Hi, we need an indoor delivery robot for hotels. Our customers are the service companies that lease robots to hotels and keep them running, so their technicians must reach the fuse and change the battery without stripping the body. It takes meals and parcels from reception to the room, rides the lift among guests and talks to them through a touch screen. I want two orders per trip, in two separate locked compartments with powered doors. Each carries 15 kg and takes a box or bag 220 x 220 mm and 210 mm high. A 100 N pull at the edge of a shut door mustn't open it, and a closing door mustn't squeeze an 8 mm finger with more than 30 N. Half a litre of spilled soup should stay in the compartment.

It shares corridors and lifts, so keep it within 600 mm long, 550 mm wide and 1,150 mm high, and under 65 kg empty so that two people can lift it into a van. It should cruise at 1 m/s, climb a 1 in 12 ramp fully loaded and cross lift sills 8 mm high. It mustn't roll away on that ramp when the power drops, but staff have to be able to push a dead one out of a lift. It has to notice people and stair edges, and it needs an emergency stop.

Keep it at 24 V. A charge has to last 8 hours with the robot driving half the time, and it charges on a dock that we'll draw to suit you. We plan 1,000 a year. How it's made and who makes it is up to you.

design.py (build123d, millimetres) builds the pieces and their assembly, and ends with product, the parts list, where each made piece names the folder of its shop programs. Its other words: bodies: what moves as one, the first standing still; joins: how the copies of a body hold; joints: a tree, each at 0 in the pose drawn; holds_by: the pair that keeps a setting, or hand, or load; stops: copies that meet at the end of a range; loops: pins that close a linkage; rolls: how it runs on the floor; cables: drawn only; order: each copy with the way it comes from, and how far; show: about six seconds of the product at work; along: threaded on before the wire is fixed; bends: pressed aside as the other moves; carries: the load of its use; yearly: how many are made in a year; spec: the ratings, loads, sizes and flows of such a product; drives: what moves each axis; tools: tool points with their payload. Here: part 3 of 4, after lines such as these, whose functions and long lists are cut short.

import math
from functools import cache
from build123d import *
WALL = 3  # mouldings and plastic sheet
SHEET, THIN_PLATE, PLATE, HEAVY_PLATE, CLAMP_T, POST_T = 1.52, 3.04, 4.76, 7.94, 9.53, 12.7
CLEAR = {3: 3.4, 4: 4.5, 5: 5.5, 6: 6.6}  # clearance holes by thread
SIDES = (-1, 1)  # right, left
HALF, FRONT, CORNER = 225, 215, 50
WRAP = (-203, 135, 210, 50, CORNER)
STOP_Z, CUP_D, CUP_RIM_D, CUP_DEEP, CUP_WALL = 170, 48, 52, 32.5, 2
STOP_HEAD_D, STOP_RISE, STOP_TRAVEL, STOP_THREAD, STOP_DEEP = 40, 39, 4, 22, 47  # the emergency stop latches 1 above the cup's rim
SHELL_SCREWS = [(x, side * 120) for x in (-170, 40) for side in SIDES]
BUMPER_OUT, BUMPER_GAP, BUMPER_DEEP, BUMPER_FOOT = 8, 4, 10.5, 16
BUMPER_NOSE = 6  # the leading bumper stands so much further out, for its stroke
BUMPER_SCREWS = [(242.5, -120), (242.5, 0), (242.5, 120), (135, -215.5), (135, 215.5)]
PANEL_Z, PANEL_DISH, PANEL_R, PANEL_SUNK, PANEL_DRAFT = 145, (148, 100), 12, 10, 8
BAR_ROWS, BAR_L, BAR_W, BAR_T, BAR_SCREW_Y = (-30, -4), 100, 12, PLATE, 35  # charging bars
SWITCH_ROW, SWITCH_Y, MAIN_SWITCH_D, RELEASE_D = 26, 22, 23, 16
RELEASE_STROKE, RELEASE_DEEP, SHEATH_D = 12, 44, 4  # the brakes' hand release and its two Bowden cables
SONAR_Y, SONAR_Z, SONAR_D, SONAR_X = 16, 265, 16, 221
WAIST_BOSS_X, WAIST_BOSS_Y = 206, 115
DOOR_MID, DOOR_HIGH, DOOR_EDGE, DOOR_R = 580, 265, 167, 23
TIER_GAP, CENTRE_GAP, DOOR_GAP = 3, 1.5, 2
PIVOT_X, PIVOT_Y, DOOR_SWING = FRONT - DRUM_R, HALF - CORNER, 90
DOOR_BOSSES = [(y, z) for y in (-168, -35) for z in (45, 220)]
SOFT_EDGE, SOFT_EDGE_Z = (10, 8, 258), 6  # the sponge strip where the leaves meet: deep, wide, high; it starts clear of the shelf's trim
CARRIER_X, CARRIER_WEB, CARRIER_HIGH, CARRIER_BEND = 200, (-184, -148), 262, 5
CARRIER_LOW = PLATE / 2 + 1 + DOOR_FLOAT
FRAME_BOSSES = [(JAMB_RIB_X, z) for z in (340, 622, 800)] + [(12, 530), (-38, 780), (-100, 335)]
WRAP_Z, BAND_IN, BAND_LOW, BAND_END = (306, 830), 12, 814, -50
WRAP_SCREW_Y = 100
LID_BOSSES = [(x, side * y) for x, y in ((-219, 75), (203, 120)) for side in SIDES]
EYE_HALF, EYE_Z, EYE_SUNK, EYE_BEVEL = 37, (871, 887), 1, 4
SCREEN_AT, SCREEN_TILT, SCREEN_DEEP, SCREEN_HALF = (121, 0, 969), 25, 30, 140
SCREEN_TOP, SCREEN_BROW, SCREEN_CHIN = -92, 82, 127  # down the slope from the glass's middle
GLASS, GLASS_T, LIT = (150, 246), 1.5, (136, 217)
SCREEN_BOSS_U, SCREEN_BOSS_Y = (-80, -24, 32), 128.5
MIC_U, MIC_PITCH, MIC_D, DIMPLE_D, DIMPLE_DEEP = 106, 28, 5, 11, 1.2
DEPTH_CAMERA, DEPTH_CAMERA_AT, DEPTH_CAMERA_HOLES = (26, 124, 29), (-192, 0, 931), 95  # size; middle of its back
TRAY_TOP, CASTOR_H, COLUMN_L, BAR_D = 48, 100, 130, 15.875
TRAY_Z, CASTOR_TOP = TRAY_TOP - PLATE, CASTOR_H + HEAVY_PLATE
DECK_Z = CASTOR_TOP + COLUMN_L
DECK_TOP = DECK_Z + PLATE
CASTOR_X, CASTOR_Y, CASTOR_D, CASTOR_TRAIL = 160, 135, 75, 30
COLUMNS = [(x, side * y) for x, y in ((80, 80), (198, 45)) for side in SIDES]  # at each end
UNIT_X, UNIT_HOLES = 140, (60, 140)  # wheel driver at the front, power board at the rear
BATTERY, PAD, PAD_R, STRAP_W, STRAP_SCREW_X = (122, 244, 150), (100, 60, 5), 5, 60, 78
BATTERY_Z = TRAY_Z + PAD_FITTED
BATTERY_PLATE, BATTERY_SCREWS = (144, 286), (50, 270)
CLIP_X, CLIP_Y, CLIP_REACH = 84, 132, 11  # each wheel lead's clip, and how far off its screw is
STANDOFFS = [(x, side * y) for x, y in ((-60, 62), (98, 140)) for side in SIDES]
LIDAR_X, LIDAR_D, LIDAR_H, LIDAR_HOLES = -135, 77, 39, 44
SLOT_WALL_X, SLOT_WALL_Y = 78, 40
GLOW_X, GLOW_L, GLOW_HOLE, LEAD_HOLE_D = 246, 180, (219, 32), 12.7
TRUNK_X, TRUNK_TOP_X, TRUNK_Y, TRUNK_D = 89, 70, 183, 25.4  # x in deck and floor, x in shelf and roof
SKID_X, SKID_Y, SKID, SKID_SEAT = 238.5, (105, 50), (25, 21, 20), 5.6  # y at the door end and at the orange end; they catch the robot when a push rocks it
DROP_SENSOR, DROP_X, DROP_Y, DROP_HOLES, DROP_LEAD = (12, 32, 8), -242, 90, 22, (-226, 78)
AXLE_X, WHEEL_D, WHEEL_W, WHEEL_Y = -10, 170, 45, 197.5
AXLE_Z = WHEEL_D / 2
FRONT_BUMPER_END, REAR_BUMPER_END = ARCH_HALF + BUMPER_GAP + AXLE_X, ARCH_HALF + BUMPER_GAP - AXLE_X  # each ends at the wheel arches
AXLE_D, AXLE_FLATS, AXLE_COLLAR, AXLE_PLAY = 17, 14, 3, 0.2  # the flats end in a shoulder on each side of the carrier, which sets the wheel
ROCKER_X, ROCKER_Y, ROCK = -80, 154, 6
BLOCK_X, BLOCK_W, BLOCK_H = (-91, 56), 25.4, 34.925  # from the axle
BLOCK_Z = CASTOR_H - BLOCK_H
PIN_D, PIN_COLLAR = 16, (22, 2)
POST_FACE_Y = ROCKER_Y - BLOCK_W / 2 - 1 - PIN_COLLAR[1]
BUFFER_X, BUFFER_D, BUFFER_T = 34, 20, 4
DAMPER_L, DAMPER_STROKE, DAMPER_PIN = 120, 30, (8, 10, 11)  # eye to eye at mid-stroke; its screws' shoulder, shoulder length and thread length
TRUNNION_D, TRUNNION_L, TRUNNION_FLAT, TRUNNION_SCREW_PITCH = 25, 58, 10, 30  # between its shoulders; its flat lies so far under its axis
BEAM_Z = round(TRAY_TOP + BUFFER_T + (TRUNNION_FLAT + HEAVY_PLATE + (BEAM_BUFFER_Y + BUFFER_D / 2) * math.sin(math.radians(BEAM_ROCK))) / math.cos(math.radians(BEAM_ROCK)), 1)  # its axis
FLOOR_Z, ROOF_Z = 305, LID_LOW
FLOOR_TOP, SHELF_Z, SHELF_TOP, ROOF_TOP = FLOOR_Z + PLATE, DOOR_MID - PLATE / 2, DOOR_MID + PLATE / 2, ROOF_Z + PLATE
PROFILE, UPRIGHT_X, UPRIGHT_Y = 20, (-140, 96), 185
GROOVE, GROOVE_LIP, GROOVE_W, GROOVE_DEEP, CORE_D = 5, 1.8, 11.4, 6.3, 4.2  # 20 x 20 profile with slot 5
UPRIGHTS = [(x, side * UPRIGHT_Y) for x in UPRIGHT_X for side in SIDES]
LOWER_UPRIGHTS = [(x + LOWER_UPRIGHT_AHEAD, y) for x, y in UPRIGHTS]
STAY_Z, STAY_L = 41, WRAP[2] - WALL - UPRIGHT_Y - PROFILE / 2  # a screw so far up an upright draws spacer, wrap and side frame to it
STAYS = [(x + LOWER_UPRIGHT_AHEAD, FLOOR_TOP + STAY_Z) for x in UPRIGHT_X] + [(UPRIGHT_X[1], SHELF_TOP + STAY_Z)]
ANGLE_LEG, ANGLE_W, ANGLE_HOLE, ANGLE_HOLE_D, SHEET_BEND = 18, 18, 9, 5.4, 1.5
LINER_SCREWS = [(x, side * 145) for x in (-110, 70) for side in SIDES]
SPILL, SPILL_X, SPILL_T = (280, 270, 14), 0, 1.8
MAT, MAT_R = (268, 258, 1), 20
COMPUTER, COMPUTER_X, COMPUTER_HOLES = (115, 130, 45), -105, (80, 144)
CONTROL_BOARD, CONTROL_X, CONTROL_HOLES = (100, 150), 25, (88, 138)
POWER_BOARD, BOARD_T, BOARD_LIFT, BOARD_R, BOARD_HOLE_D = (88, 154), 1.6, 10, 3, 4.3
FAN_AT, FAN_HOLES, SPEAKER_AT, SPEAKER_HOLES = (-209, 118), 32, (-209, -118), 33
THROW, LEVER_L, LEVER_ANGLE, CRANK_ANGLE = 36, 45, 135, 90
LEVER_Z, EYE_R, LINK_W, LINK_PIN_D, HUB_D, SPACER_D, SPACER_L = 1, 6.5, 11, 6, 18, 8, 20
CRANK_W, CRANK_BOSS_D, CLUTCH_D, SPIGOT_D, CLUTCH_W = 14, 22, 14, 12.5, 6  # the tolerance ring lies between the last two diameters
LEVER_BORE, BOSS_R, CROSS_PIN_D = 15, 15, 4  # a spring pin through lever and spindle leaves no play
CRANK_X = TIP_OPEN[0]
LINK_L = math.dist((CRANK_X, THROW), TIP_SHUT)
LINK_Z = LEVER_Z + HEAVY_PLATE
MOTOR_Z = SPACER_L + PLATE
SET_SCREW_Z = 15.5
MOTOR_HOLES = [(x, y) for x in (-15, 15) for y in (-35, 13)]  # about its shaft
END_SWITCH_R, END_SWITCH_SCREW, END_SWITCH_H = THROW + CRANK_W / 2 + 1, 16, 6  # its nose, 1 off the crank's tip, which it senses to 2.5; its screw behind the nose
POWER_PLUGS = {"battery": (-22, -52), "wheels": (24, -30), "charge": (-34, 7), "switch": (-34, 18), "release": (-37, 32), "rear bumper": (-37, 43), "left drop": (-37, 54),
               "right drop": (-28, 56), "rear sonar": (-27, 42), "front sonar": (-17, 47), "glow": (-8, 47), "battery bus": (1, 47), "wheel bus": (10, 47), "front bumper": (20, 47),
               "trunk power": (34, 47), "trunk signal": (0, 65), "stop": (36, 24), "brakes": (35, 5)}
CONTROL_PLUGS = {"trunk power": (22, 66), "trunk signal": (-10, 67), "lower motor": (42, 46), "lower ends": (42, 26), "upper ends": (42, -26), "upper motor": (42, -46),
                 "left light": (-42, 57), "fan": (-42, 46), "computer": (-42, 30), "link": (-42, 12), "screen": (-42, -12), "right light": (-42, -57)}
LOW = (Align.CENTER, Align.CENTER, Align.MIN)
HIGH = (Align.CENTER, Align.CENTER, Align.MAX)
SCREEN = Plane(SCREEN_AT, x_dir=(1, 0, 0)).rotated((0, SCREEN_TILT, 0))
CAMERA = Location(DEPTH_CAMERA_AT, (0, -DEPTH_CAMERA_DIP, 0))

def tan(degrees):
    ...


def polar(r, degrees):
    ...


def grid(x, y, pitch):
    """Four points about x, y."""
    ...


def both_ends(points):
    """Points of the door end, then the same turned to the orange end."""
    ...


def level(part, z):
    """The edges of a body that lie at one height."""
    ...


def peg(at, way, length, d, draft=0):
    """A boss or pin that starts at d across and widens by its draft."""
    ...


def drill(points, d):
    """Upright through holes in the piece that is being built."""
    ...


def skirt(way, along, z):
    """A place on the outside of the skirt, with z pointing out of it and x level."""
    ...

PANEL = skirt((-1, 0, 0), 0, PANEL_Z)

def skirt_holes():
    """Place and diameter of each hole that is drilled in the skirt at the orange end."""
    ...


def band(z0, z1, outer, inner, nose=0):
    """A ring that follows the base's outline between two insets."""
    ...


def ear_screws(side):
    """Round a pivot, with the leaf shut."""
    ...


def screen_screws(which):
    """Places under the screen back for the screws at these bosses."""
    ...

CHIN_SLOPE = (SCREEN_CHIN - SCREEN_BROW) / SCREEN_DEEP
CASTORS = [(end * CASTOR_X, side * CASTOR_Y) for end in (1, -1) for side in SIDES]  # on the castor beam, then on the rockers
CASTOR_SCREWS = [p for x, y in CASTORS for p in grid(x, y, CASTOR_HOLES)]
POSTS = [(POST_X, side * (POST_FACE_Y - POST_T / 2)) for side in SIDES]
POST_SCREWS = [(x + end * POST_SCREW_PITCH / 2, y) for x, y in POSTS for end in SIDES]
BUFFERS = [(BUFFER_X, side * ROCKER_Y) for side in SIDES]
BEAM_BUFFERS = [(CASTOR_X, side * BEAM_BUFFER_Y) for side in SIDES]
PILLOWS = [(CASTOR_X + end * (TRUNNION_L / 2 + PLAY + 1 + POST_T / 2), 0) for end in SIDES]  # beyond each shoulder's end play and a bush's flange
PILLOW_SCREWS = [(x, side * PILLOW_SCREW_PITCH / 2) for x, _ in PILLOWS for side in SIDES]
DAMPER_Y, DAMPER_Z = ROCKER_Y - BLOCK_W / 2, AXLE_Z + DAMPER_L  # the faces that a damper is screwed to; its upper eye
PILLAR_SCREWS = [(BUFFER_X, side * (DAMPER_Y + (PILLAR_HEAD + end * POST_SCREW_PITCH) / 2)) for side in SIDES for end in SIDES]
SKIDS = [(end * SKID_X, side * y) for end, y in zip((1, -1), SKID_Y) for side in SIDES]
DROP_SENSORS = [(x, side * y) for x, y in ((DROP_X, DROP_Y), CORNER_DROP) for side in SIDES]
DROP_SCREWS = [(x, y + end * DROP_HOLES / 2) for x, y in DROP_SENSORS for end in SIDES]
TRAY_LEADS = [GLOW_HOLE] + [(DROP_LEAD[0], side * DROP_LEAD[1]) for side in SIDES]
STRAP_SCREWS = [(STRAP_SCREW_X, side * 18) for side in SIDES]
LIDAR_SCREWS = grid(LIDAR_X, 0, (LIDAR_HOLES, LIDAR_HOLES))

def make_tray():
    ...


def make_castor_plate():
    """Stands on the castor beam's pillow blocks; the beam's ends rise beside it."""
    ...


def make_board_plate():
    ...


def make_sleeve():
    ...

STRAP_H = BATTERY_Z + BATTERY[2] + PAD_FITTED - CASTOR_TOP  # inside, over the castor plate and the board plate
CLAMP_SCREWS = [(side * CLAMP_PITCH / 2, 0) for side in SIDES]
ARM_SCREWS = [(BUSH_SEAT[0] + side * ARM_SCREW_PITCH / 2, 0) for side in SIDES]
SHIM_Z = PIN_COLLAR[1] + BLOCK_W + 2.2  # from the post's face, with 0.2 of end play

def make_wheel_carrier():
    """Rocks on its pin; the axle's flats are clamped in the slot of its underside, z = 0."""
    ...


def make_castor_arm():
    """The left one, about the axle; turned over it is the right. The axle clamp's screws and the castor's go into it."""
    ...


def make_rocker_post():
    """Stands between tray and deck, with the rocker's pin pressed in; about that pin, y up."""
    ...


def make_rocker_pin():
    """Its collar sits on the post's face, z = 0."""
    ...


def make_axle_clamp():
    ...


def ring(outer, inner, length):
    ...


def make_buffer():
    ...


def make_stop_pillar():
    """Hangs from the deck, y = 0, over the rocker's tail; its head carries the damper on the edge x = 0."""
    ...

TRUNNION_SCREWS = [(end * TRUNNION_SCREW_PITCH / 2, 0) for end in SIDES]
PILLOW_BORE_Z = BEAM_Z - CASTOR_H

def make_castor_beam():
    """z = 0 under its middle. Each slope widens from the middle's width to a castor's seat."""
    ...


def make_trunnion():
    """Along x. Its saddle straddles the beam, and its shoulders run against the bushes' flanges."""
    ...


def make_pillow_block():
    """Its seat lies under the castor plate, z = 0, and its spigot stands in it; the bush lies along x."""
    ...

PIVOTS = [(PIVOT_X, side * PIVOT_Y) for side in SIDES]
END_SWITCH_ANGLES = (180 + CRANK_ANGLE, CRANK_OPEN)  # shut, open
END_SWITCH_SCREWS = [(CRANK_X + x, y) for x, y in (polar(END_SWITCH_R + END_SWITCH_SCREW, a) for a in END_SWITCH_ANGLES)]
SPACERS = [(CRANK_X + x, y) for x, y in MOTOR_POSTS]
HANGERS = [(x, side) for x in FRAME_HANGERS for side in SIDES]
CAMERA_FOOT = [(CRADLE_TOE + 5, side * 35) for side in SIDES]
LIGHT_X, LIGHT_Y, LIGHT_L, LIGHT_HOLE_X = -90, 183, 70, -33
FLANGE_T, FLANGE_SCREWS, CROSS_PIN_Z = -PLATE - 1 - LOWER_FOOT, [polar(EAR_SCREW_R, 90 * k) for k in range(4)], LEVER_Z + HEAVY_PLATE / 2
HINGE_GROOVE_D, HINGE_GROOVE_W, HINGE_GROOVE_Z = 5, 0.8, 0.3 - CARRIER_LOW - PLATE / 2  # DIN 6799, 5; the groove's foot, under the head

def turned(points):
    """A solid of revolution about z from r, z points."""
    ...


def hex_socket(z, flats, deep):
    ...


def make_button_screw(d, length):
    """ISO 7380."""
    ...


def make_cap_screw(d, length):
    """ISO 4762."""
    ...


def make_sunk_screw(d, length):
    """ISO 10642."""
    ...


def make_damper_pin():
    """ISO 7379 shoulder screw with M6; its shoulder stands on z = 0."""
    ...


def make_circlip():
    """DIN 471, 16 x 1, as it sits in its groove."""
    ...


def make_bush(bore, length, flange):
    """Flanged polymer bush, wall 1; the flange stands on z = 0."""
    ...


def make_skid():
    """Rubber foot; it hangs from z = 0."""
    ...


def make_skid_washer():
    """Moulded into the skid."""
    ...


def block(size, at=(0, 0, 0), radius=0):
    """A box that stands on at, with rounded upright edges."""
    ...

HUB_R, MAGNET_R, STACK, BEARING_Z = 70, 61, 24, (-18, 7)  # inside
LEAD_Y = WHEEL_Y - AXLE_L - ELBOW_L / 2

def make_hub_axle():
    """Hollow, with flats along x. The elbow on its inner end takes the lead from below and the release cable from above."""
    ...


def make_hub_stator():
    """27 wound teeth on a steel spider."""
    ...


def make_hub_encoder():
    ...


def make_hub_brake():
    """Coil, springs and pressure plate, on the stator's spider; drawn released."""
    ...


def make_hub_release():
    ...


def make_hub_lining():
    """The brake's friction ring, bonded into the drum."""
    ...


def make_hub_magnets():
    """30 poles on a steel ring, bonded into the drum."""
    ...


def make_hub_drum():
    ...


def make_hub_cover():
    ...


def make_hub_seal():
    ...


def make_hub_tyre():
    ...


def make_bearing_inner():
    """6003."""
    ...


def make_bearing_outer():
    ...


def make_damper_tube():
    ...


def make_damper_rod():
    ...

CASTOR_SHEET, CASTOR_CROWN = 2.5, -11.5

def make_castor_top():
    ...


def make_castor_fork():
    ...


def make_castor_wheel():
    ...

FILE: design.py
# ---------------------------------------------------------------- worm gear motor: mounting face on z = 0, shaft toward +z, motor toward -x

GEARBOX, GEARBOX_END, CAN_D, CAN_L, SHAFT_D, SHAFT_OUT = (58, 40, 33), 18, 31.5, 52, 8, 15
CAN_END, TAG_L = GEARBOX_END - GEARBOX[0] - CAN_L, 8


def make_door_gearbox():
    long, wide, high = GEARBOX
    middle = GEARBOX_END - long / 2
    with BuildPart() as gearbox:
        add([block(GEARBOX, (middle, 0, -high), 3), peg((0, 0, 0), (0, 0, 1), 1, 13)])
        with BuildSketch(Plane.XY.offset(-2)):  # the joint under the cover plate
            with Locations((middle, 0)):
                RectangleRounded(long, wide, 3)
                RectangleRounded(long - 0.8, wide - 0.8, 2.6, mode=Mode.SUBTRACT)
        extrude(amount=-0.4, mode=Mode.SUBTRACT)
        drill([(0, 0)], SHAFT_D + 0.1)
        add([peg((y, x, 0), (0, 0, -1), 6, 4) for x, y in MOTOR_HOLES], mode=Mode.SUBTRACT)
    return gearbox.part


def make_door_motor():
    with BuildPart() as motor:
        add(peg((CAN_END, 0, -GEARBOX[2] / 2), (1, 0, 0), CAN_L, CAN_D))
        fillet(motor.faces().sort_by(Axis.X)[0].edges(), 1.5)
        add(peg((CAN_END, 0, -GEARBOX[2] / 2), (-1, 0, 0), 2.4, 0.4 * CAN_D))  # the rear bearing
    return motor.part


def make_door_motor_tags():
    with BuildPart() as tags:
        with Locations(*[(CAN_END - TAG_L / 2, side * 0.33 * CAN_D, -GEARBOX[2] / 2) for side in SIDES]):
            Box(TAG_L, 0.5, 2.8)
            Cylinder(0.6, 3, rotation=(90, 0, 0), mode=Mode.SUBTRACT)
    return tags.part


def make_door_motor_shaft():
    """Its flat faces +x."""
    with BuildPart() as shaft:
        add(peg((0, 0, SHAFT_OUT), (0, 0, -1), SHAFT_OUT + GEARBOX[2], SHAFT_D))
        chamfer(shaft.edges().filter_by(GeomType.CIRCLE), 0.4)
        add(block((2, SHAFT_D, 12), (SHAFT_D / 2, 0, SHAFT_OUT - 12)), mode=Mode.SUBTRACT)
    return shaft.part


def make_end_switch():
    """Flat proximity switch, its nose at x = 0."""
    with BuildPart() as switch:
        add(block((24, 8, END_SWITCH_H), (12, 0, 0), 1))
        drill([(END_SWITCH_SCREW, 0)], 3.2)
    return switch.part


# ---------------------------------------------------------------- electrical units

BATTERY_PLUG, BATTERY_BUS = (-35, -80), (-35, 60)
DRIVER, DRIVER_PLUGS = (97, 126, 31), {"right wheel": (0, -48), "left wheel": (0, 48), "supply": (-32, -18), "bus": (-32, 22)}
COMPUTER_PORTS = {"lidar": 48, "supply": 30, "link": 12, "screen": -4, "camera": -20, "microphones": -36, "speaker": -52}  # along its front
PORT_Z = 30


def make_battery():
    with BuildPart() as pack:
        add(block(BATTERY, radius=6))
        fillet(level(pack, BATTERY[2]), 3)
        add([block((22, 16, 6), (*BATTERY_PLUG, BATTERY[2]), 2), block((14, 8, 6), (*BATTERY_BUS, BATTERY[2]), 1)])
    return pack.part


def finned_case(size, holes):
    """A case on a base plate with four screw holes."""
    long, wide, high = size
    with BuildPart() as case:
        add([block(size, radius=3), block((long, holes[1] + 12, 2), radius=3)])
        drill(grid(0, 0, holes), CLEAR[4])
        add([block((3, wide - 60, 4), (k * 8, 0, high - 4)) for k in range(-2, 5)], mode=Mode.SUBTRACT)
    return case.part


def make_wheel_driver():
    with BuildPart() as driver:
        add(finned_case(DRIVER, UNIT_HOLES))
        add([block((20, 14, 8), (*at, DRIVER[2]), 1) for at in DRIVER_PLUGS.values()])
    return driver.part


def make_computer():
    with BuildPart() as computer:
        add(finned_case(COMPUTER, COMPUTER_HOLES))
        add([block((4, 12, 7), (COMPUTER[0] / 2 + 2, y, PORT_Z - 3.5)) for y in COMPUTER_PORTS.values()])
        add(block((4, 12, 7), (-COMPUTER[0] / 2 - 2, 30, PORT_Z - 3.5)))
        add([peg((0, side * COMPUTER[1] / 2, PORT_Z), (0, side, 0), 55, 9, -1) for side in SIDES])  # Wi-Fi and 4G antennas
    return computer.part


def make_lidar():
    with BuildPart() as lidar:
        add(turned([(0, 0), (LIDAR_D / 2, 0), (LIDAR_D / 2, 17), (35, 19), (33, LIDAR_H - 2), (31, LIDAR_H), (0, LIDAR_H)]))
        add([peg((x - LIDAR_X, y, 0), (0, 0, 1), 7, 3) for x, y in LIDAR_SCREWS], mode=Mode.SUBTRACT)
    return lidar.part


def make_depth_camera():
    """It looks along -x from its back at x = 0."""
    deep, wide, high = DEPTH_CAMERA
    with BuildPart() as camera:
        with BuildSketch(Plane.YZ):
            RectangleRounded(wide, high, 7)
        extrude(amount=-deep)
        fillet(camera.faces().sort_by(Axis.X)[0].edges(), 3)
        add([peg((-deep, y, 0), (1, 0, 0), 1, 11) for y in (-47, -14, 14, 47)], mode=Mode.SUBTRACT)
        add([peg((0, side * DEPTH_CAMERA_HOLES / 2, 0), (-1, 0, 0), 6, 4) for side in SIDES], mode=Mode.SUBTRACT)
    return camera.part


def make_front_camera():
    with BuildPart() as camera:
        add(block((38, 11, 5), radius=2))
        add(peg((0, 0, 0), (0, 0, 1), 1.5, 8), mode=Mode.SUBTRACT)
    return camera.part


def make_touch_glass():
    with BuildPart() as glass:
        add(block((*GLASS, GLASS_T), (0, 0, -GLASS_T), 3))
        add(block((*LIT, GLASS_T), (0, 0, -GLASS_T)), mode=Mode.SUBTRACT)
    return glass.part


def make_display():
    with BuildPart() as display:
        add([block((*LIT, GLASS_T), (0, 0, -GLASS_T)), block((GLASS[0] - 10, GLASS[1] - 10, 6), (0, 0, -GLASS_T - 6), 3), block((70, 120, 7), (-15, 0, -GLASS_T - 13), 3)])
    return display.part


def make_microphones():
    return block((11, 4 * MIC_PITCH, 3), (0, 0, -3), 2)


def make_sonar():
    """Its face on z = 0."""
    r = SONAR_D / 2 - 0.05
    return turned([(0, -15), (r, -15), (r, -0.5), (r - 0.5, 0), (r - 2, 0), (r - 2, -0.4), (0, -0.4)])


def make_drop_sensor():
    """It looks along +z from its seat on z = 0."""
    with BuildPart() as sensor:
        add(block(DROP_SENSOR, radius=2))
        add([peg((0, side * 3, DROP_SENSOR[2]), (0, 0, -1), 1, 4) for side in SIDES], mode=Mode.SUBTRACT)  # sender and receiver
        drill([(0, side * DROP_HOLES / 2) for side in SIDES], 3.2)
    return sensor.part


def make_ribbon_switch():
    inner = BUMPER_DEEP - BUMPER_OUT - WALL
    with BuildPart() as ribbon:
        add(band(TRAY_TOP + 6, TRAY_TOP + 20, inner - 4, inner))
        split(bisect_by=Plane.YZ.offset(REAR_BUMPER_END + 2))
    return ribbon.part


def make_led_strip(length):
    with BuildPart() as lights:
        add(block((length, 10, 1.5)))
        with Locations((0, 0, 1.5)), GridLocations(length / (length // 15), 0, length // 15, 1):
            Box(5, 5, 1.4, align=LOW)
    return lights.part


def make_fan_frame():
    with BuildPart() as frame:
        add(block((40, 40, 10), radius=3))
        add(peg((0, 0, 2), (0, 0, 1), 8, 37.4), mode=Mode.SUBTRACT)
        with BuildSketch():  # outlet between the struts
            Circle(18.7)
            Circle(10.5, mode=Mode.SUBTRACT)
            with PolarLocations(14, 3):
                Rectangle(12, 2.5, mode=Mode.SUBTRACT)
        extrude(amount=2, mode=Mode.SUBTRACT)
        drill(grid(0, 0, (FAN_HOLES, FAN_HOLES)), 3.5)
    return frame.part


def make_fan_rotor():
    with BuildPart() as rotor:
        add(peg((0, 0, 2), (0, 0, 1), 7.5, 21))
        with Locations((0, 0, 6)), PolarLocations(13.5, 7):
            Box(8, 8, 0.8, rotation=(40, 0, 0))
    return rotor.part


def make_speaker():
    """It sounds toward -z."""
    with BuildPart() as speaker:
        add([block((40, 40, 2), radius=3), turned([(0, 2), (18, 2), (12, 10), (15, 10), (15, 20), (0, 20)])])
        add(turned([(0, 0), (16.5, 0), (5, 7), (0, 5)]), mode=Mode.SUBTRACT)
        drill(grid(0, 0, (SPEAKER_HOLES, SPEAKER_HOLES)), 3.2)
    return speaker.part


def make_stop_body():
    """The panel's front on z = 0."""
    with BuildPart() as body:
        Cylinder(14.75, 11, align=LOW)
        fillet(level(body, 11), 1.2)
        Cylinder(STOP_THREAD / 2, 13, align=HIGH)
        add(peg((0, 0, 11), (0, 0, -1), STOP_TRAVEL + 1, 18.3), mode=Mode.SUBTRACT)  # the head's stem slides here
    return body.part


def make_stop_head():
    with BuildPart() as head:
        add(peg((0, 0, STOP_RISE), (0, 0, -1), 19, STOP_HEAD_D))
        fillet(level(head, STOP_RISE), 12)
        fillet(level(head, STOP_RISE - 19), 1.5)
        add(peg((0, 0, 10.2), (0, 0, 1), 20, 18))
        with Locations((0, 0, STOP_RISE)):
            Box(2, 8, 6, mode=Mode.SUBTRACT)  # the keyway of its flush lock
    return head.part


def make_stop_nut():
    with BuildPart() as nut:
        add(peg((0, 0, -CUP_WALL), (0, 0, -1), 6, 29))
        drill([polar(14.5, 30 * k) for k in range(12)], 2.9)
        drill([(0, 0)], STOP_THREAD)
    return nut.part


def make_stop_contacts():
    """Two NC blocks with screw terminals, on a coupling."""
    with BuildPart() as contacts:
        add(block((29.5, 29.5, 6), (0, 0, -19), 2))
        add([block((9.7, 38, STOP_DEEP - 19), (side * 5, 0, -STOP_DEEP)) for side in SIDES])
        add([peg((x, y, -STOP_DEEP), (0, 0, 1), 1, 6.5) for x, y in grid(0, 0, (10, 28))], mode=Mode.SUBTRACT)
    return contacts.part


def make_release_body():
    """Holds the ratchet, the splitter for two cables and the switch; the panel's front on z = 0."""
    return turned([(0, -RELEASE_DEEP), (7.2, -RELEASE_DEEP), (7.2, -15), (RELEASE_D / 2, -15), (RELEASE_D / 2, 0), (10, 0), (10, 1.2), (9.2, 2), (4.05, 2), (4.05, -25), (0, -25)])


def make_release_handle():
    with BuildPart() as handle:
        add(block((44, 11, 7), (0, 0, 10), 5))
        fillet(level(handle, 17) + level(handle, 10), 2)
        add(peg((0, 0, -25), (0, 0, 1), 36, 8))
    return handle.part


def make_release_nut():
    """As it sits behind a panel of 2."""
    with BuildPart() as nut:
        add(hex_socket(-2, 18, 3))
        drill([(0, 0)], RELEASE_D + 0.08)
    return nut.part


def make_main_switch():
    with BuildPart() as switch:
        add(turned([(0, -17), (MAIN_SWITCH_D / 2 - 1, -17), (MAIN_SWITCH_D / 2, -6), (MAIN_SWITCH_D / 2, 0), (13, 0), (12.5, 2.2), (0, 2.2)]))
        with Locations(Location((0, 0, 2), (10, 0, 0))):  # rocker
            Cylinder(9.6, 4)
        add([block((6.3, 0.8, 8), (0, side * 3.5, -25)) for side in SIDES])
        add([peg((side * (MAIN_SWITCH_D / 2 - 2.5), 0, -WALL - 0.05), (0, 0, -1), 5, 6, -10) for side in SIDES])  # wings that snap behind the panel
    return switch.part


# ---------------------------------------------------------------- where each copy goes

UP, DOWN, AHEAD, BACK = (0, 0, 1), (0, 0, -1), (1, 0, 0), (-1, 0, 0)


def at(point, way=UP, x_dir=None):
    """A place whose z points along way."""
    return Plane(point, x_dir=x_dir, z_dir=way).location


def on(points, z, way=UP):
    return [at((x, y, z), way) for x, y in points]


def each(frames, places):
    """Every place in every frame."""
    return [frame * place for frame in frames for place in places]


def lifted(places, z):
    return each(places, [Pos(0, 0, z)])


HOME = [Location()]
ENDS = [Location(), Rot(0, 0, 180)]  # the door end, the orange end
CARRIERS = on([(AXLE_X, side * ROCKER_Y) for side in SIDES], BLOCK_Z)
ARMS = [Location((AXLE_X, -ROCKER_Y, CASTOR_TOP), (180, 0, 0)), Pos(AXLE_X, ROCKER_Y, CASTOR_H)]
PINS = [at((ROCKER_X, side * POST_FACE_Y, AXLE_Z), (0, side, 0), AHEAD) for side in SIDES]
HUBS = [at((AXLE_X, side * WHEEL_Y, AXLE_Z), (0, side, 0), (-side, 0, 0)) for side in SIDES]
CLAMPS = lifted(CARRIERS, AXLE_Z - AXLE_FLATS / 2 - CLAMP_T - BLOCK_Z)
DAMPERS = [at((BUFFER_X, side * (DAMPER_Y - DAMPER_PIN[1] / 2), DAMPER_Z), (0, -side, 0), DOWN) for side in SIDES]
TRUNNION = [Pos(CASTOR_X, 0, BEAM_Z)]
BEAM = lifted(TRUNNION, -TRUNNION_FLAT - HEAVY_PLATE)
PILLOW_SEATS = [at((x, y, CASTOR_H), UP, (CASTOR_X - x, 0, 0)) for x, y in PILLOWS]  # x toward the beam
SWIVELS = [at((x, y, CASTOR_H), UP, BACK) for x, y in CASTORS]
STOP_CUP = [skirt(AHEAD, 0, STOP_Z).location]
STOP = lifted(STOP_CUP, -CUP_DEEP)
SKIRT_HOLES = [place.location for place, _ in skirt_holes()]
DISH = lifted([PANEL.location], -PANEL_SUNK)  # the floor of the service panel
BAR_HOLES = each(DISH, [at((side * BAR_SCREW_Y, row, -WALL), DOWN, BACK) for row in BAR_ROWS for side in SIDES])
RELEASE_SEAT = each(DISH, [Pos(SWITCH_Y, SWITCH_ROW, 0)])
WAIST_ANGLES = [at((WAIST_BOSS_X, side * WAIST_BOSS_Y, DECK_TOP), UP, BACK) for side in SIDES]
WALL_ANGLES = [at((SLOT_WALL_X + SHEET, side * SLOT_WALL_Y, DECK_TOP), UP, AHEAD) for side in SIDES]
WRAP_ANGLES = [at((WRAP[0] + WALL, side * WRAP_SCREW_Y, FLOOR_TOP), UP, AHEAD) for side in SIDES]
ROOF_ANGLES = [at((x, side * WRAP[2], ROOF_TOP), UP, (0, -side, 0)) for x, side in HANGERS]
ANGLE_FOOT, ANGLE_SIDE = Pos(ANGLE_HOLE, 0, SHEET), at((SHEET, 0, ANGLE_HOLE), AHEAD, UP)  # a screw's seat inside each leg
BAND_SEATS = [at((UPRIGHT_X[0], side * (UPRIGHT_Y + PROFILE / 2), BAND_LOW + 9), (0, side, 0), UP) for side in SIDES]
STAY_SEATS = [at((x, side * (WRAP[2] - WALL), z), (0, -side, 0)) for side in SIDES for x, z in STAYS]
BAYS = [Pos(0, 0, FLOOR_TOP), Pos(0, 0, SHELF_TOP)]
TIERS = [Location((0, 0, DOOR_MID), (180, 0, 0)), Pos(0, 0, DOOR_MID)]  # the lower one is the upper one turned over
DRIVES = [Location((0, 0, FLOOR_Z), (180, 0, 0)), Pos(0, 0, ROOF_TOP)]
LEVERS = each(DRIVES, [Location((PIVOT_X, side * PIVOT_Y, 0), side * LEVER_ANGLE) for side in SIDES])
CRANKS = each(DRIVES, [Location((CRANK_X, 0, 0), CRANK_ANGLE)])
LINKS = each(DRIVES, [Location((CRANK_X, side * THROW, LINK_Z + 1), side * CRANK_ANGLE) for side in SIDES])
HINGES = [at((x, y, DOOR_MID + CARRIER_LOW + PLATE), UP, (0, y, 0)) for x, y in PIVOTS]
LEAD_CLIPS = [at((CLIP_X, side * CLIP_Y, CASTOR_TOP), UP, (0, -side, 0)) for side in SIDES]
MOTOR_SEAT = at((0, 0, MOTOR_Z), DOWN, (0, 1, 0))
MOTORS = each(DRIVES, [Pos(CRANK_X, 0, 0) * MOTOR_SEAT])
MOTOR_PLATES = each(DRIVES, [Pos(CRANK_X, 0, SPACER_L)])
GLASS_FRAME = [SCREEN.location]
MIC_Z = (SCREEN_BROW - MIC_U - WALL * math.hypot(1, CHIN_SLOPE)) / CHIN_SLOPE
EYE = (FRONT - WALL - EYE_SUNK, 0, sum(EYE_Z) / 2)

PLACES = {
    "Tray": [Pos(0, 0, TRAY_Z)],
    **dict.fromkeys(["Skid", "Skid washer"], on(SKIDS, TRAY_Z)),
    "Skid screw": on(SKIDS, TRAY_Z - SKID_SEAT, DOWN),
    "Drop sensor": [at((x, y, TRAY_Z), DOWN, AHEAD) for x, y in DROP_SENSORS],
    "Sensor screw": on(DROP_SCREWS, TRAY_Z - DROP_SENSOR[2], DOWN),
    "Rocker post": [at((ROCKER_X, y + POST_T / 2, AXLE_Z), (0, -1, 0), AHEAD) for _, y in POSTS],
    "Post screw": on(POST_SCREWS, TRAY_Z, DOWN),
    "Post top screw": on(POST_SCREWS, DECK_TOP),
    "Rocker pin": PINS,
    "Rocker bush": each(PINS, [at((0, 0, PIN_COLLAR[1] + 1), DOWN), Pos(0, 0, PIN_COLLAR[1] + 1 + BLOCK_W)]),
    "Rocker shim": lifted(PINS, SHIM_Z),
    "Circlip": lifted(PINS, SHIM_Z + 1),
    "Lower buffer": on(BUFFERS + BEAM_BUFFERS, TRAY_TOP),
    "Upper buffer": on(BUFFERS, CASTOR_TOP),
    "Stop pillar": [at((BUFFER_X - side * POST_T / 2, side * DAMPER_Y, DECK_Z), (side, 0, 0), (0, side, 0)) for side in SIDES],
    "Pillar screw": on(PILLAR_SCREWS, DECK_TOP),
    **dict.fromkeys(["Damper tube", "Damper rod"], DAMPERS),
    "Upper damper pin": lifted(DAMPERS, -DAMPER_PIN[1] / 2),
    "Lower damper pin": each(DAMPERS, [Pos(DAMPER_L, 0, -DAMPER_PIN[1] / 2)]),
    "Wheel carrier": CARRIERS,
    "Castor arm": ARMS,
    "Arm screw": each(CARRIERS, on(ARM_SCREWS, BLOCK_H + HEAVY_PLATE)),
    "Axle clamp": CLAMPS,
    "Clamp screw": each(CLAMPS, on(CLAMP_SCREWS, 0, DOWN)),
    **dict.fromkeys(["Hub axle", "Hub stator", "Hub encoder", "Hub brake", "Hub release", "Hub lining", "Hub magnets", "Hub drum", "Hub cover", "Hub seal", "Hub tyre"], HUBS),
    **dict.fromkeys(["Hub bearing inner", "Hub bearing outer"], each(HUBS, [Pos(0, 0, z) for z in BEARING_Z])),
    "Sleeve": on(both_ends(COLUMNS), TRAY_TOP),
    **dict.fromkeys(["Castor plate", "Board plate"], [Pos(0, 0, CASTOR_H)]),
    "Castor beam": BEAM,
    "Trunnion": TRUNNION,
    "Trunnion screw": each(BEAM, on(TRUNNION_SCREWS, 0, DOWN)),
    "Pillow block": PILLOW_SEATS,
    "Beam bush": each(PILLOW_SEATS, [at((POST_T / 2, 0, PILLOW_BORE_Z), AHEAD)]),
    "Pillow screw": on(PILLOW_SCREWS, CASTOR_TOP),
    **dict.fromkeys(["Castor top", "Castor fork", "Castor wheel"], SWIVELS),
    "Castor screw": on(CASTOR_SCREWS, CASTOR_H - CASTOR_SHEET, DOWN),
    "Column": on(both_ends(COLUMNS), CASTOR_TOP),
    "Column screw": on(both_ends(COLUMNS), TRAY_Z, DOWN),
    "Battery plate": [Pos(0, 0, TRAY_Z - THIN_PLATE)],
    "Battery screw": on(grid(0, 0, BATTERY_SCREWS), TRAY_Z - THIN_PLATE, DOWN),
    "Battery pad": [Pos(0, side * PAD[1], TRAY_Z) for side in SIDES] + [Pos(0, 0, CASTOR_TOP + STRAP_H - PAD[2])],
    "Battery": [Pos(0, 0, BATTERY_Z)],
    "Battery strap": [Pos(0, 0, CASTOR_TOP)],
    "Strap screw": on(both_ends(STRAP_SCREWS), CASTOR_TOP + SHEET),
    "Wheel driver": [Pos(UNIT_X, 0, CASTOR_TOP)],
    "Driver screw": on(grid(UNIT_X, 0, UNIT_HOLES), CASTOR_TOP + 2),
    "Lead clip": LEAD_CLIPS,
    "Clip washer": each(LEAD_CLIPS, [Pos(CLIP_REACH, 0, 2.6)]),
    "Clip screw": each(LEAD_CLIPS, [Pos(CLIP_REACH, 0, 3.4)]),
    "Lead grommet": on(TRAY_LEADS, TRAY_TOP) + on([(LIGHT_HOLE_X, side * LIGHT_Y) for side in SIDES], ROOF_TOP),
    "Trunk grommet": [Pos(x, TRUNK_Y, z) for x, z in ((TRUNK_X, FLOOR_TOP), (TRUNK_TOP_X, SHELF_TOP), (TRUNK_TOP_X, ROOF_TOP))],
    "Power board": [Pos(-UNIT_X, 0, CASTOR_TOP + BOARD_LIFT)],
    "Control board": [Pos(CONTROL_X, 0, ROOF_TOP + BOARD_LIFT)],
    "Board spacer": on(grid(-UNIT_X, 0, UNIT_HOLES), CASTOR_TOP) + on(grid(CONTROL_X, 0, CONTROL_HOLES), ROOF_TOP),
    "Underglow strip": [at((GLOW_X, 0, TRAY_Z), DOWN, (0, 1, 0))],
    "Deck": [Pos(0, 0, DECK_Z)],
    "Deck screw": on(both_ends(COLUMNS), DECK_TOP),
    "Lidar": [Pos(LIDAR_X, 0, DECK_TOP)],
    "Lidar screw": on(LIDAR_SCREWS, DECK_Z, DOWN),
    "Standoff": on(STANDOFFS, DECK_TOP),
    "Standoff screw": on(STANDOFFS, DECK_Z, DOWN),
    "Front bumper": ENDS[:1],
    "Rear bumper": ENDS[1:],
    "Ribbon switch": [ENDS[0], ENDS[1] * Pos(BUMPER_NOSE, 0, 0)],
    "Bumper sleeve": on(both_ends(BUMPER_SCREWS), TRAY_TOP),
    "Bumper washer": on(both_ends(BUMPER_SCREWS), TRAY_TOP + WALL),
    "Bumper screw": on(both_ends(BUMPER_SCREWS), TRAY_TOP + WALL + 1),
    **dict.fromkeys(["Base shell", "Waist", "Wrap", "Side frame right", "Side frame left", "Light band", "Camera bracket", "Lid"], HOME),

    "Shell screw": on(SHELL_SCREWS, DECK_TOP + WALL),
    "Rivet nut": SKIRT_HOLES[2:],
    "Service panel": [PANEL.location],
    "Panel screw": lifted(SKIRT_HOLES[2:], WALL),
    "Main switch": each(DISH, [Pos(-SWITCH_Y, SWITCH_ROW, 0)]),
    **dict.fromkeys(["Release body", "Release handle"], RELEASE_SEAT),
    "Release nut": lifted(RELEASE_SEAT, 2 - WALL),
    "Sonar": SKIRT_HOLES[:2] + [at((SONAR_X, side * SONAR_Y, SONAR_Z), AHEAD) for side in SIDES],
    "Charging bar": each(DISH, [Pos(0, row, 0) for row in BAR_ROWS]),
    "Bar sleeve": lifted(BAR_HOLES, -WALL),
    "Ring terminal": BAR_HOLES[1::2],
    "Bar washer": BAR_HOLES[0::2] + lifted(BAR_HOLES[1::2], 1.6),
    "Bar screw": lifted(BAR_HOLES[0::2], 0.8),
    "Terminal screw": lifted(BAR_HOLES[1::2], 2.4),
    "Stop cup": STOP_CUP,
    **dict.fromkeys(["Stop body", "Stop head", "Stop nut", "Stop contacts"], STOP),
    "Angle": WAIST_ANGLES + WALL_ANGLES + WRAP_ANGLES + ROOF_ANGLES,
    "Angle screw": each(WAIST_ANGLES + WALL_ANGLES + WRAP_ANGLES + ROOF_ANGLES, [ANGLE_FOOT]),
    "Clinch nut": each(WALL_ANGLES + WRAP_ANGLES, [ANGLE_SIDE]),
    "Waist screw": each(WAIST_ANGLES, [ANGLE_SIDE]),
    "Slot wall": [at((SLOT_WALL_X, 0, 0), AHEAD, (0, 1, 0))],
    "Wall screw": each(WALL_ANGLES, [at((-SHEET, 0, ANGLE_HOLE), BACK)]),
    "Floor": [Pos(0, 0, FLOOR_Z)],
    "Floor screw": on(STANDOFFS, FLOOR_TOP),
    "Lower upright": on(LOWER_UPRIGHTS, FLOOR_TOP),
    "Upper upright": on(UPRIGHTS, SHELF_TOP),
    "Upright screw": on(LOWER_UPRIGHTS, FLOOR_Z, DOWN) + on(UPRIGHTS, SHELF_Z, DOWN) + on(LOWER_UPRIGHTS, SHELF_TOP) + on(UPRIGHTS, ROOF_TOP),
    "Slot nut": lifted(BAND_SEATS, -GROOVE_LIP),
    "Shelf": [Pos(0, 0, SHELF_Z)],
    "Edge trim": TIERS[1:],
    "Hinge pin": HINGES,
    "Hinge clip": lifted(HINGES, HINGE_GROOVE_Z),
    "Liner": BAYS,
    "Liner screw": each(BAYS, on(LINER_SCREWS, WALL)),
    "Bay mat": each(BAYS, [Pos(SPILL_X, 0, WALL)]),
    "Spill tray": each(BAYS, [Pos(SPILL_X, 0, WALL + MAT[2])]),
    **dict.fromkeys(["Leaf A", "Leaf B", "Door carrier A", "Door carrier B"], TIERS),
    "Leaf screw": each(TIERS, [at((CARRIER_X - PLATE, -side * y, z), BACK) for side in SIDES for y, z in DOOR_BOSSES]),
    "Soft edge": each(TIERS, [Pos(FRONT - SOFT_EDGE[0] / 2, side * (CENTRE_GAP + SOFT_EDGE[1]) / 2, SOFT_EDGE_Z) for side in SIDES]),
    "Door bush": each(TIERS, on(PIVOTS, CARRIER_LOW, DOWN)),
    "Carrier screw": each(TIERS, on(ear_screws(-1) + ear_screws(1), CARRIER_HIGH - PLATE, DOWN)),
    "Spindle bush": each(DRIVES[:1], on(PIVOTS, -PLATE, DOWN)) + each(DRIVES[1:], on(PIVOTS, 0)),
    "Crank bush": each(CRANKS, on([(0, 0)], 0, DOWN)),
    "Lower spindle": LEVERS[:2],
    "Upper spindle": LEVERS[2:],
    "Lever": lifted(LEVERS, LEVER_Z),
    "Cross pin": [lever * at((0, side * BOSS_R, CROSS_PIN_Z), (0, side, 0), UP) for lever, side in zip(LEVERS, 2 * SIDES)],
    "Lever pin": each(LEVERS, [Pos(LEVER_L, 0, LINK_Z)]),
    "Link": LINKS,
    "Link bush": each(LINKS, on([(0, 0), (LINK_L, 0)], 0, DOWN)),
    **dict.fromkeys(["Crank", "Crank hub"], lifted(CRANKS, LEVER_Z)),
    "Clutch ring": lifted(CRANKS, LINK_Z - CLUTCH_W),
    "Crank pin": each(CRANKS, on([(side * THROW, 0) for side in SIDES], LINK_Z)),
    "Set screw": each(CRANKS, [at((0, HUB_D / 2, SET_SCREW_Z), (0, 1, 0))]),
    "Motor plate": MOTOR_PLATES,
    **dict.fromkeys(["Door gearbox", "Door motor", "Door motor tags"], MOTORS),
    "Door motor shaft": each(CRANKS, [MOTOR_SEAT]),
    "Motor screw": each(MOTOR_PLATES, on(MOTOR_HOLES, 0, DOWN)),
    "Motor spacer": each(DRIVES, on(SPACERS, 0)),
    "Spacer washer": each(DRIVES, on(SPACERS, MOTOR_Z)),
    "Spacer screw": each(DRIVES, on(SPACERS, MOTOR_Z + 0.8)),
    "End switch": each(DRIVES, [Location((CRANK_X, 0, 0), angle) * Pos(END_SWITCH_R, 0, 0) for angle in END_SWITCH_ANGLES]),
    "End switch screw": each(DRIVES, on(END_SWITCH_SCREWS, END_SWITCH_H)),
    "Band screw": lifted(BAND_SEATS, WALL),
    "Frame screw": [at((x, side * (WRAP[2] - WALL), z), (0, -side, 0)) for side in SIDES for x, z in FRAME_BOSSES],
    "Stay spacer": STAY_SEATS,
    "Stay screw": lifted(STAY_SEATS, STAY_L + PROFILE),
    "Wrap screw": each(WRAP_ANGLES, [at((-WALL, 0, ANGLE_HOLE), BACK)]),
    "Roof": [Pos(0, 0, ROOF_Z)],
    "Hanger screw": each(ROOF_ANGLES, [ANGLE_SIDE]),
    "Band strip": on([(LIGHT_X, side * LIGHT_Y) for side in SIDES], ROOF_Z, DOWN),
    "Computer": [Pos(COMPUTER_X, 0, ROOF_TOP)],
    "Computer screw": on(grid(COMPUTER_X, 0, COMPUTER_HOLES), ROOF_TOP + 2),
    **dict.fromkeys(["Fan frame", "Fan rotor"], on([FAN_AT], ROOF_TOP)),
    "Fan screw": on(grid(*FAN_AT, (FAN_HOLES, FAN_HOLES)), ROOF_TOP + 10),
    "Speaker": on([SPEAKER_AT], ROOF_TOP),
    "Speaker screw": on(grid(*SPEAKER_AT, (SPEAKER_HOLES, SPEAKER_HOLES)), ROOF_TOP + 2),
    "Bracket screw": on(CAMERA_FOOT, ROOF_TOP + SHEET),
    "Depth camera": [CAMERA],
    "Camera screw": each([CAMERA], [at((SHEET, side * DEPTH_CAMERA_HOLES / 2, 0), AHEAD) for side in SIDES]),
    "Lid insert": on(LID_BOSSES, ROOF_TOP, DOWN),
    "Lid screw": on(LID_BOSSES, ROOF_Z, DOWN),
    "Camera window": [at(EYE, AHEAD, (0, 1, 0))],
    "Front camera": [at(EYE, BACK, (0, 1, 0))],
    **dict.fromkeys(["Screen housing", "Touch glass", "Display"], GLASS_FRAME),
    "Microphones": each(GLASS_FRAME, [at((MIC_U, 0, MIC_Z), (1, 0, CHIN_SLOPE), (CHIN_SLOPE, 0, -1))]),
    "Screen back": lifted(GLASS_FRAME, -SCREEN_DEEP),
    "Back screw": [at(point, -SCREEN.z_dir) for point in screen_screws(SCREEN_BOSS_U[:1])],
    "Screen screw": lifted([at(point, -SCREEN.z_dir) for point in screen_screws(SCREEN_BOSS_U[1:])], WALL),
}
PLACES["Board screw"] = lifted(PLACES["Board spacer"], BOARD_LIFT + BOARD_T)


# ---------------------------------------------------------------- words for the product's description


def copies(name, k=0, of=1):
    """The names of a piece's copies, or of the k-th of so many equal shares of them."""
    count = len(PLACES[name]) // of
    return [f"{name}-{k * count + n + 1}" for n in range(count)]


def shares(names, k=0, of=1):
    return [copy for name in names for copy in copies(name, k, of)]


def pick(name, *numbers):
    return [f"{name}-{n}" for n in numbers]


def place_of(copy):
    name, number = copy.rsplit("-", 1)
    return PLACES[name][int(number) - 1]


def xyz(vector):
    return [round(v, 4) for v in Vector(vector)]


def spot(place, point=(0, 0, 0)):
    """A point of a piece, in the product."""
    return xyz((place * Pos(point)).position)


def heading(place, way=UP):
    return xyz((place * Pos(way)).position - place.position)


def put(names, way=UP, travel=60):
    """One step of the assembly."""
    return [{"put": [names] if isinstance(names, str) else names, "from": xyz(way), "travel": travel}]


def fit(names, travel=40, sense=1):
    """Steps that bring each copy in along its own axis."""
    steps = {}
    for copy in names:
        steps.setdefault(tuple(heading(place_of(copy), (0, 0, sense))), []).append(copy)
    return [step for way, alike in steps.items() for step in put(alike, way, travel)]


def reach_in(names, travel, then):
    """Steps for copies that come in from one side before they go in along their own axis."""
    return [{"put": [copy], "path": [heading(place_of(copy), (0, 0, travel)), xyz(then)]} for copy in names]


def group(name, steps, way=UP, travel=60):
    """What is built aside, and the step that puts it in."""
    return [{"group": name, "steps": steps}] + put(f"@{name}", way, travel)


def made(folder, material, finish):
    return {"folder": folder, "material": material, "finish": finish}


def bought(name, material, finish, grams, threads=None):
    return {"bought": name, "material": material, "finish": finish, "grams": grams, **({"threads": threads} if threads else {})}


def thread(male, d, pitch, start, end):
    return {"male": male, "d": d, "pitch": pitch, "from": list(start), "to": list(end)}


def standard(name, *pieces):
    return {piece: {"bought": name} for piece in pieces}


def bush(bore, length, flange, grams):
    return bought(f"flanged plain bush {bore} x {bore + 2} x {length}, flange {flange}, plastic", "filled pa6 with solid lubricant", "dark grey plastic", grams)


def bends(d, corners):
    """Points and directions along a line of corners, each rounded to a little over three diameters."""
    corners = [Vector(corner) for corner in corners]
    ways = [(b - a).normalized() for a, b in zip(corners, corners[1:])]
    through = [(corners[0], ways[0])]
    for corner, before, after in zip(corners[1:], ways, ways[1:]):
        reach = 3.2 * d * tan(before.get_angle(after) / 2)
        through += [(corner - before * reach, before), (corner + after * reach, after)]
    return [["chassis", xyz(point), xyz(way)] for point, way in through + [(corners[-1], ways[-1])]]


def cable(d, *corners, finish="black rubber"):
    return {"d": d, "finish": finish, "through": bends(d, corners)}


def rise(point, z):
    """A plug that looks up, and the corner above it."""
    return [point, (point[0], point[1], z)]


def drop(point, z):
    return rise(point, z)[::-1]


def power_plug(name):
    return spot(PLACES["Power board"][0], (*POWER_PLUGS[name], BOARD_T))


def control_plug(name):
    return spot(PLACES["Control board"][0], (*CONTROL_PLUGS[name], BOARD_T))


def driver_plug(name):
    return spot(PLACES["Wheel driver"][0], (*DRIVER_PLUGS[name], DRIVER[2] + 8))


def port(name, out=0):
    return spot(PLACES["Computer"][0], (COMPUTER[0] / 2 + 4 + out, COMPUTER_PORTS[name], PORT_Z))


def trunk(dx, dy, low, high):
    """A lane up through the trunk holes; beside the lower bay it slants back."""
    return [(x + dx, TRUNK_Y + dy, z) for x, z in ((TRUNK_X, low), (TRUNK_X, FLOOR_TOP + 60), (TRUNK_TOP_X, SHELF_Z - 60), (TRUNK_TOP_X, high))]


def wheel_lead(k, side):
    """It leaves the axle downward and hangs in a loop under the damper, with slack for the rocker."""
    plug, y, z, loop_z = driver_plug(f"{HANDS[k]} wheel"), side * CLIP_Y, CASTOR_TOP + 4.2, TRAY_TOP + 4.5
    fixed = bends(6, [(AXLE_X + 28, y, loop_z), *rise((BUFFER_X + 18, y, loop_z), z), *rise((CLIP_X + 28, y, z), 188), *drop(plug, 188)])
    return {"d": 6, "finish": "black rubber", "through": [[f"{HANDS[k]} rocker", xyz((AXLE_X, side * LEAD_Y, AXLE_Z - 6.5)), list(DOWN)], *fixed]}


def release_cable(k, side):
    """A Bowden cable in wide bends, from a hub's elbow over the battery's corner to the release handle."""
    end = spot(RELEASE_SEAT[0], (-side * SHEATH_D, 0, -RELEASE_DEEP))
    moving = [[f"{HANDS[k]} rocker", xyz((AXLE_X, side * LEAD_Y, z)), list(UP)] for z in (AXLE_Z + 6.5, 160)]
    fixed = [((-58, side * 113, 210), (-2, -side, 0)), ((-128, end[1] + side * 42, 186), (-1, -2 * side, -0.6)), (end, heading(RELEASE_SEAT[0]))]
    return {"d": SHEATH_D, "finish": "grey plastic", "through": moving + [["chassis", xyz(point), xyz(Vector(way).normalized())] for point, way in fixed]}


def drop_lead(side):
    """From a drop sensor along under the tray to below its lead's hole."""
    return [(DROP_X + DROP_SENSOR[0] / 2, side * DROP_LEAD[1], TRAY_Z - 6.5), (DROP_LEAD[0], side * DROP_LEAD[1], TRAY_Z - 6.5)]


def behind(copy, *depths):
    """Points on a copy's axis, behind its face."""
    return [spot(place_of(copy), (0, 0, -depth)) for depth in depths]


def along(copy, *lengths, z=0):
    return [spot(place_of(copy), (length, 0, z)) for length in lengths]


def motor_tail(k, out):
    return [spot(MOTORS[k], (CAN_END - 2.4 - length, 0, -GEARBOX[2] / 2)) for length in (0, out)]


HANDS, LEVELS = ("right", "left"), ("lower", "upper")
DOORS = ("lower left door", "lower right door", "upper right door", "upper left door")
BUMPERS = ("Front bumper-1", "Rear bumper-1")
HUB_FIXED = ["Hub axle", "Hub stator", "Hub encoder", "Hub brake", "Hub release", "Hub bearing inner"]
HUB_TURNING = ["Hub magnets", "Hub lining", "Hub drum", "Hub cover", "Hub seal", "Hub tyre", "Hub bearing outer"]


def leaf(k):
    """The leaf and the carrier of a door."""
    return [f"{name} {'AB'[k % 2]}-{k // 2 + 1}" for name in ("Leaf", "Door carrier")]


def spindle_of(k):
    return f"{LEVELS[k // 2].title()} spindle-{k % 2 + 1}"


def castor_steps(n):
    return put(shares(["Castor top", "Castor fork", "Castor wheel"], n, 4), DOWN, 30) + fit(copies("Castor screw", n, 4), 25)


def rocker_steps(k):
    """A rocker on its post, with wheel, castor and damper."""
    def one(name):
        return copies(name, k, 2)
    inward = heading(PINS[k], DOWN)
    post = group(f"{HANDS[k]} post", put(one("Rocker post")) + fit(one("Rocker pin"), 25), inward, 45)
    strut = group(f"{HANDS[k]} strut", put(one("Stop pillar")) + fit(one("Damper tube") + one("Damper rod")) + fit(one("Upper damper pin")), inward, 50)
    steps = put(one("Wheel carrier")) + fit(one("Rocker bush"), 20) + put(one("Castor arm")) + fit(one("Arm screw"), 60) + put(one("Upper buffer"), UP, 10)
    steps += castor_steps(2 + k) + post + fit(one("Rocker shim"), 20) + fit(one("Circlip"), 20) + strut + fit(one("Lower damper pin"))
    steps += put(shares(HUB_FIXED + HUB_TURNING, k, 2), DOWN, 200) + put(one("Axle clamp"), DOWN, 100) + fit(one("Clamp screw"), 120)
    return group(f"{HANDS[k]} drive", steps, UP, 260)


def beam_steps():
    """The beam with its castors; the castor plate is set on the spigots of its two pillow blocks."""
    steps = put("Castor beam-1") + put("Trunnion-1") + fit(copies("Trunnion screw")) + castor_steps(0) + castor_steps(1)
    for k, seat in enumerate(PILLOW_SEATS):
        steps += group(f"pillow {k + 1}", put(copies("Pillow block", k, 2)) + fit(copies("Beam bush", k, 2), 20), heading(seat, BACK), 30)
    return group("castor set", steps + put("Castor plate-1") + fit(copies("Pillow screw")), UP, 250)


def door_steps(k):
    """A lower door is set on its spindle; an upper one brings its spindle along. The flange screws are tightened with the leaf flush and the crank on its stop."""
    steps = put(leaf(k)[1]) + fit(copies("Door bush", k, 4), 10) + put(leaf(k)[0], AHEAD) + fit(copies("Leaf screw", k, 4), 50) + put(copies("Soft edge", k, 4), AHEAD, 20)
    screws = copies("Carrier screw", k, 4)
    if k < 2:
        inward = -math.copysign(70, LEVERS[k].position.Y)
        return [{"group": DOORS[k], "steps": steps}, {"put": [f"@{DOORS[k]}"], "path": [[0, 0, 5], [90, 0, 0]]},
                *[{"put": [copy], "path": [[0, 0, 25], [0, inward, 0], [0, 0, 560]]} for copy in screws]]
    return group(DOORS[k], steps + put(spindle_of(k), UP, 20) + reach_in(screws, 25, (-60, 0, 0)), AHEAD, 90)


def hinge_steps(k):
    """The pin and its clip come down between the upper liner and the door, before the roof is on."""
    inward, out = [0, -50 * SIDES[k], 0], [0, 0, 320]
    return [{"put": copies("Hinge pin", k, 2), "path": [[0, 0, 25], inward, out]}, {"put": copies("Hinge clip", k, 2), "path": [inward, out]}]


def plate_steps(k):
    """The bushes and end switches of a door drive, on the floor or the roof."""
    return [step for name in ("Spindle bush", "Crank bush", "End switch", "End switch screw") for step in fit(copies(name, k, 2), 20)]


def door_drive_steps(k):
    """On the floor's underside or on the roof."""
    out, doors = heading(DRIVES[k]), (2 * k, 2 * k + 1)
    links = [step for n in doors for step in group(f"link {n + 1}", put(copies("Link", n, 4)) + fit(copies("Link bush", n, 4), 10), out, 30)]
    motor = put(copies("Motor plate", k, 2)) + put(shares(["Door gearbox", "Door motor", "Door motor tags", "Door motor shaft"], k, 2), out) + fit(copies("Motor screw", k, 2), 25)
    linkage = put(copies("Crank", k, 2)) + fit(copies("Clutch ring", k, 2), 15) + fit(copies("Crank hub", k, 2), 25) + links + fit(copies("Crank pin", k, 2), 25) + group(f"{LEVELS[k]} motor", motor, out, 30) + fit(copies("Set screw", k, 2), 90)
    steps = [step for name in ("Lever", "Cross pin", "Motor spacer") for step in fit(copies(name, k, 2), 35)]
    steps += group(f"{LEVELS[k]} linkage", linkage, out)
    return steps + [step for name in ("Lever pin", "Spacer washer", "Spacer screw") for step in fit(copies(name, k, 2), 70)]


def stay_steps(*numbers):
    """The side frames are screwed to the uprights from inside the empty bay."""
    return put(pick("Stay spacer", *numbers), UP, 540) + fit(pick("Stay screw", *numbers), 60)


def bay_steps(k):
    """The liner and what lies in it."""
    return put(copies("Liner", k, 2), UP, 600) + reach_in(shares(["Liner screw", "Bay mat", "Spill tray"], k, 2), 30, (400, 0, 0))


def nutted_angles(first, way):
    """Two angles, each with its clinch nut."""
    return [step for k in (first, first + 1) for step in group(f"nutted angle {k + 1}", put(f"Angle-{k + 3}") + fit([f"Clinch nut-{k + 1}"], 25), way)]


def board_steps(name, k):
    return put(copies("Board spacer", k, 2), UP, 150) + put(f"{name}-1", UP, 150) + put(copies("Board screw", k, 2), UP, 150)


if __name__ == "__main__":
    assembly = Compound(children=[
        PLACES["Tray"][0] * make_tray(),  # Tray-1
        *[place * make_skid() for place in PLACES["Skid"]],  # Skid
        *[place * make_skid_washer() for place in PLACES["Skid washer"]],  # Skid washer
        *[place * make_button_screw(5, 10) for place in PLACES["Skid screw"]],  # Skid screw
        *[place * make_drop_sensor() for place in PLACES["Drop sensor"]],  # Drop sensor
        *[place * make_button_screw(3, 12) for place in PLACES["Sensor screw"]],  # Sensor screw
        *[place * make_rocker_post() for place in PLACES["Rocker post"]],  # Rocker post
        *[place * make_sunk_screw(5, 16) for place in PLACES["Post screw"]],  # Post screw
        *[place * make_button_screw(5, 16) for place in PLACES["Post top screw"]],  # Post top screw
        *[place * make_rocker_pin() for place in PLACES["Rocker pin"]],  # Rocker pin
        *[place * make_bush(PIN_D, 12, 24) for place in PLACES["Rocker bush"]],  # Rocker bush
        *[place * ring(22, PIN_D + 0.1, 1) for place in PLACES["Rocker shim"]],  # Rocker shim
        *[place * make_circlip() for place in PLACES["Circlip"]],  # Circlip
        *[place * make_buffer() for place in PLACES["Lower buffer"]],  # Lower buffer
        *[place * make_buffer() for place in PLACES["Upper buffer"]],  # Upper buffer
        *[place * make_stop_pillar() for place in PLACES["Stop pillar"]],  # Stop pillar
        *[place * make_button_screw(5, 16) for place in PLACES["Pillar screw"]],  # Pillar screw
        *[place * make_damper_tube() for place in PLACES["Damper tube"]],  # Damper tube
        *[place * make_damper_rod() for place in PLACES["Damper rod"]],  # Damper rod
        *[place * make_damper_pin() for place in PLACES["Upper damper pin"]],  # Upper damper pin
        *[place * make_damper_pin() for place in PLACES["Lower damper pin"]],  # Lower damper pin
        *[place * make_wheel_carrier() for place in PLACES["Wheel carrier"]],  # Wheel carrier
        *[place * make_castor_arm() for place in PLACES["Castor arm"]],  # Castor arm
        *[place * make_cap_screw(6, 20) for place in PLACES["Arm screw"]],  # Arm screw
        *[place * make_axle_clamp() for place in PLACES["Axle clamp"]],  # Axle clamp
        *[place * make_cap_screw(6, 40) for place in PLACES["Clamp screw"]],  # Clamp screw
        *[place * make_hub_axle() for place in PLACES["Hub axle"]],  # Hub axle
        *[place * make_hub_stator() for place in PLACES["Hub stator"]],  # Hub stator
        *[place * make_hub_encoder() for place in PLACES["Hub encoder"]],  # Hub encoder
        *[place * make_hub_brake() for place in PLACES["Hub brake"]],  # Hub brake
        *[place * make_hub_release() for place in PLACES["Hub release"]],  # Hub release
        *[place * make_hub_lining() for place in PLACES["Hub lining"]],  # Hub lining
        *[place * make_hub_magnets() for place in PLACES["Hub magnets"]],  # Hub magnets
        *[place * make_hub_drum() for place in PLACES["Hub drum"]],  # Hub drum
        *[place * make_hub_cover() for place in PLACES["Hub cover"]],  # Hub cover
        *[place * make_hub_seal() for place in PLACES["Hub seal"]],  # Hub seal
        *[place * make_hub_tyre() for place in PLACES["Hub tyre"]],  # Hub tyre
        *[place * make_bearing_inner() for place in PLACES["Hub bearing inner"]],  # Hub bearing inner
        *[place * make_bearing_outer() for place in PLACES["Hub bearing outer"]],  # Hub bearing outer
        *[place * make_sleeve() for place in PLACES["Sleeve"]],  # Sleeve
        PLACES["Castor plate"][0] * make_castor_plate(),  # Castor plate-1
        PLACES["Board plate"][0] * make_board_plate(),  # Board plate-1
        PLACES["Castor beam"][0] * make_castor_beam(),  # Castor beam-1
        PLACES["Trunnion"][0] * make_trunnion(),  # Trunnion-1
        *[place * make_cap_screw(6, 20) for place in PLACES["Trunnion screw"]],  # Trunnion screw
        *[place * make_pillow_block() for place in PLACES["Pillow block"]],  # Pillow block
        *[place * make_bush(PIN_D, 12, 24) for place in PLACES["Beam bush"]],  # Beam bush
        *[place * make_sunk_screw(5, 16) for place in PLACES["Pillow screw"]],  # Pillow screw
        *[place * make_castor_top() for place in PLACES["Castor top"]],  # Castor top
        *[place * make_castor_fork() for place in PLACES["Castor fork"]],  # Castor fork
        *[place * make_castor_wheel() for place in PLACES["Castor wheel"]],  # Castor wheel
        *[place * make_button_screw(8, 10) for place in PLACES["Castor screw"]],  # Castor screw
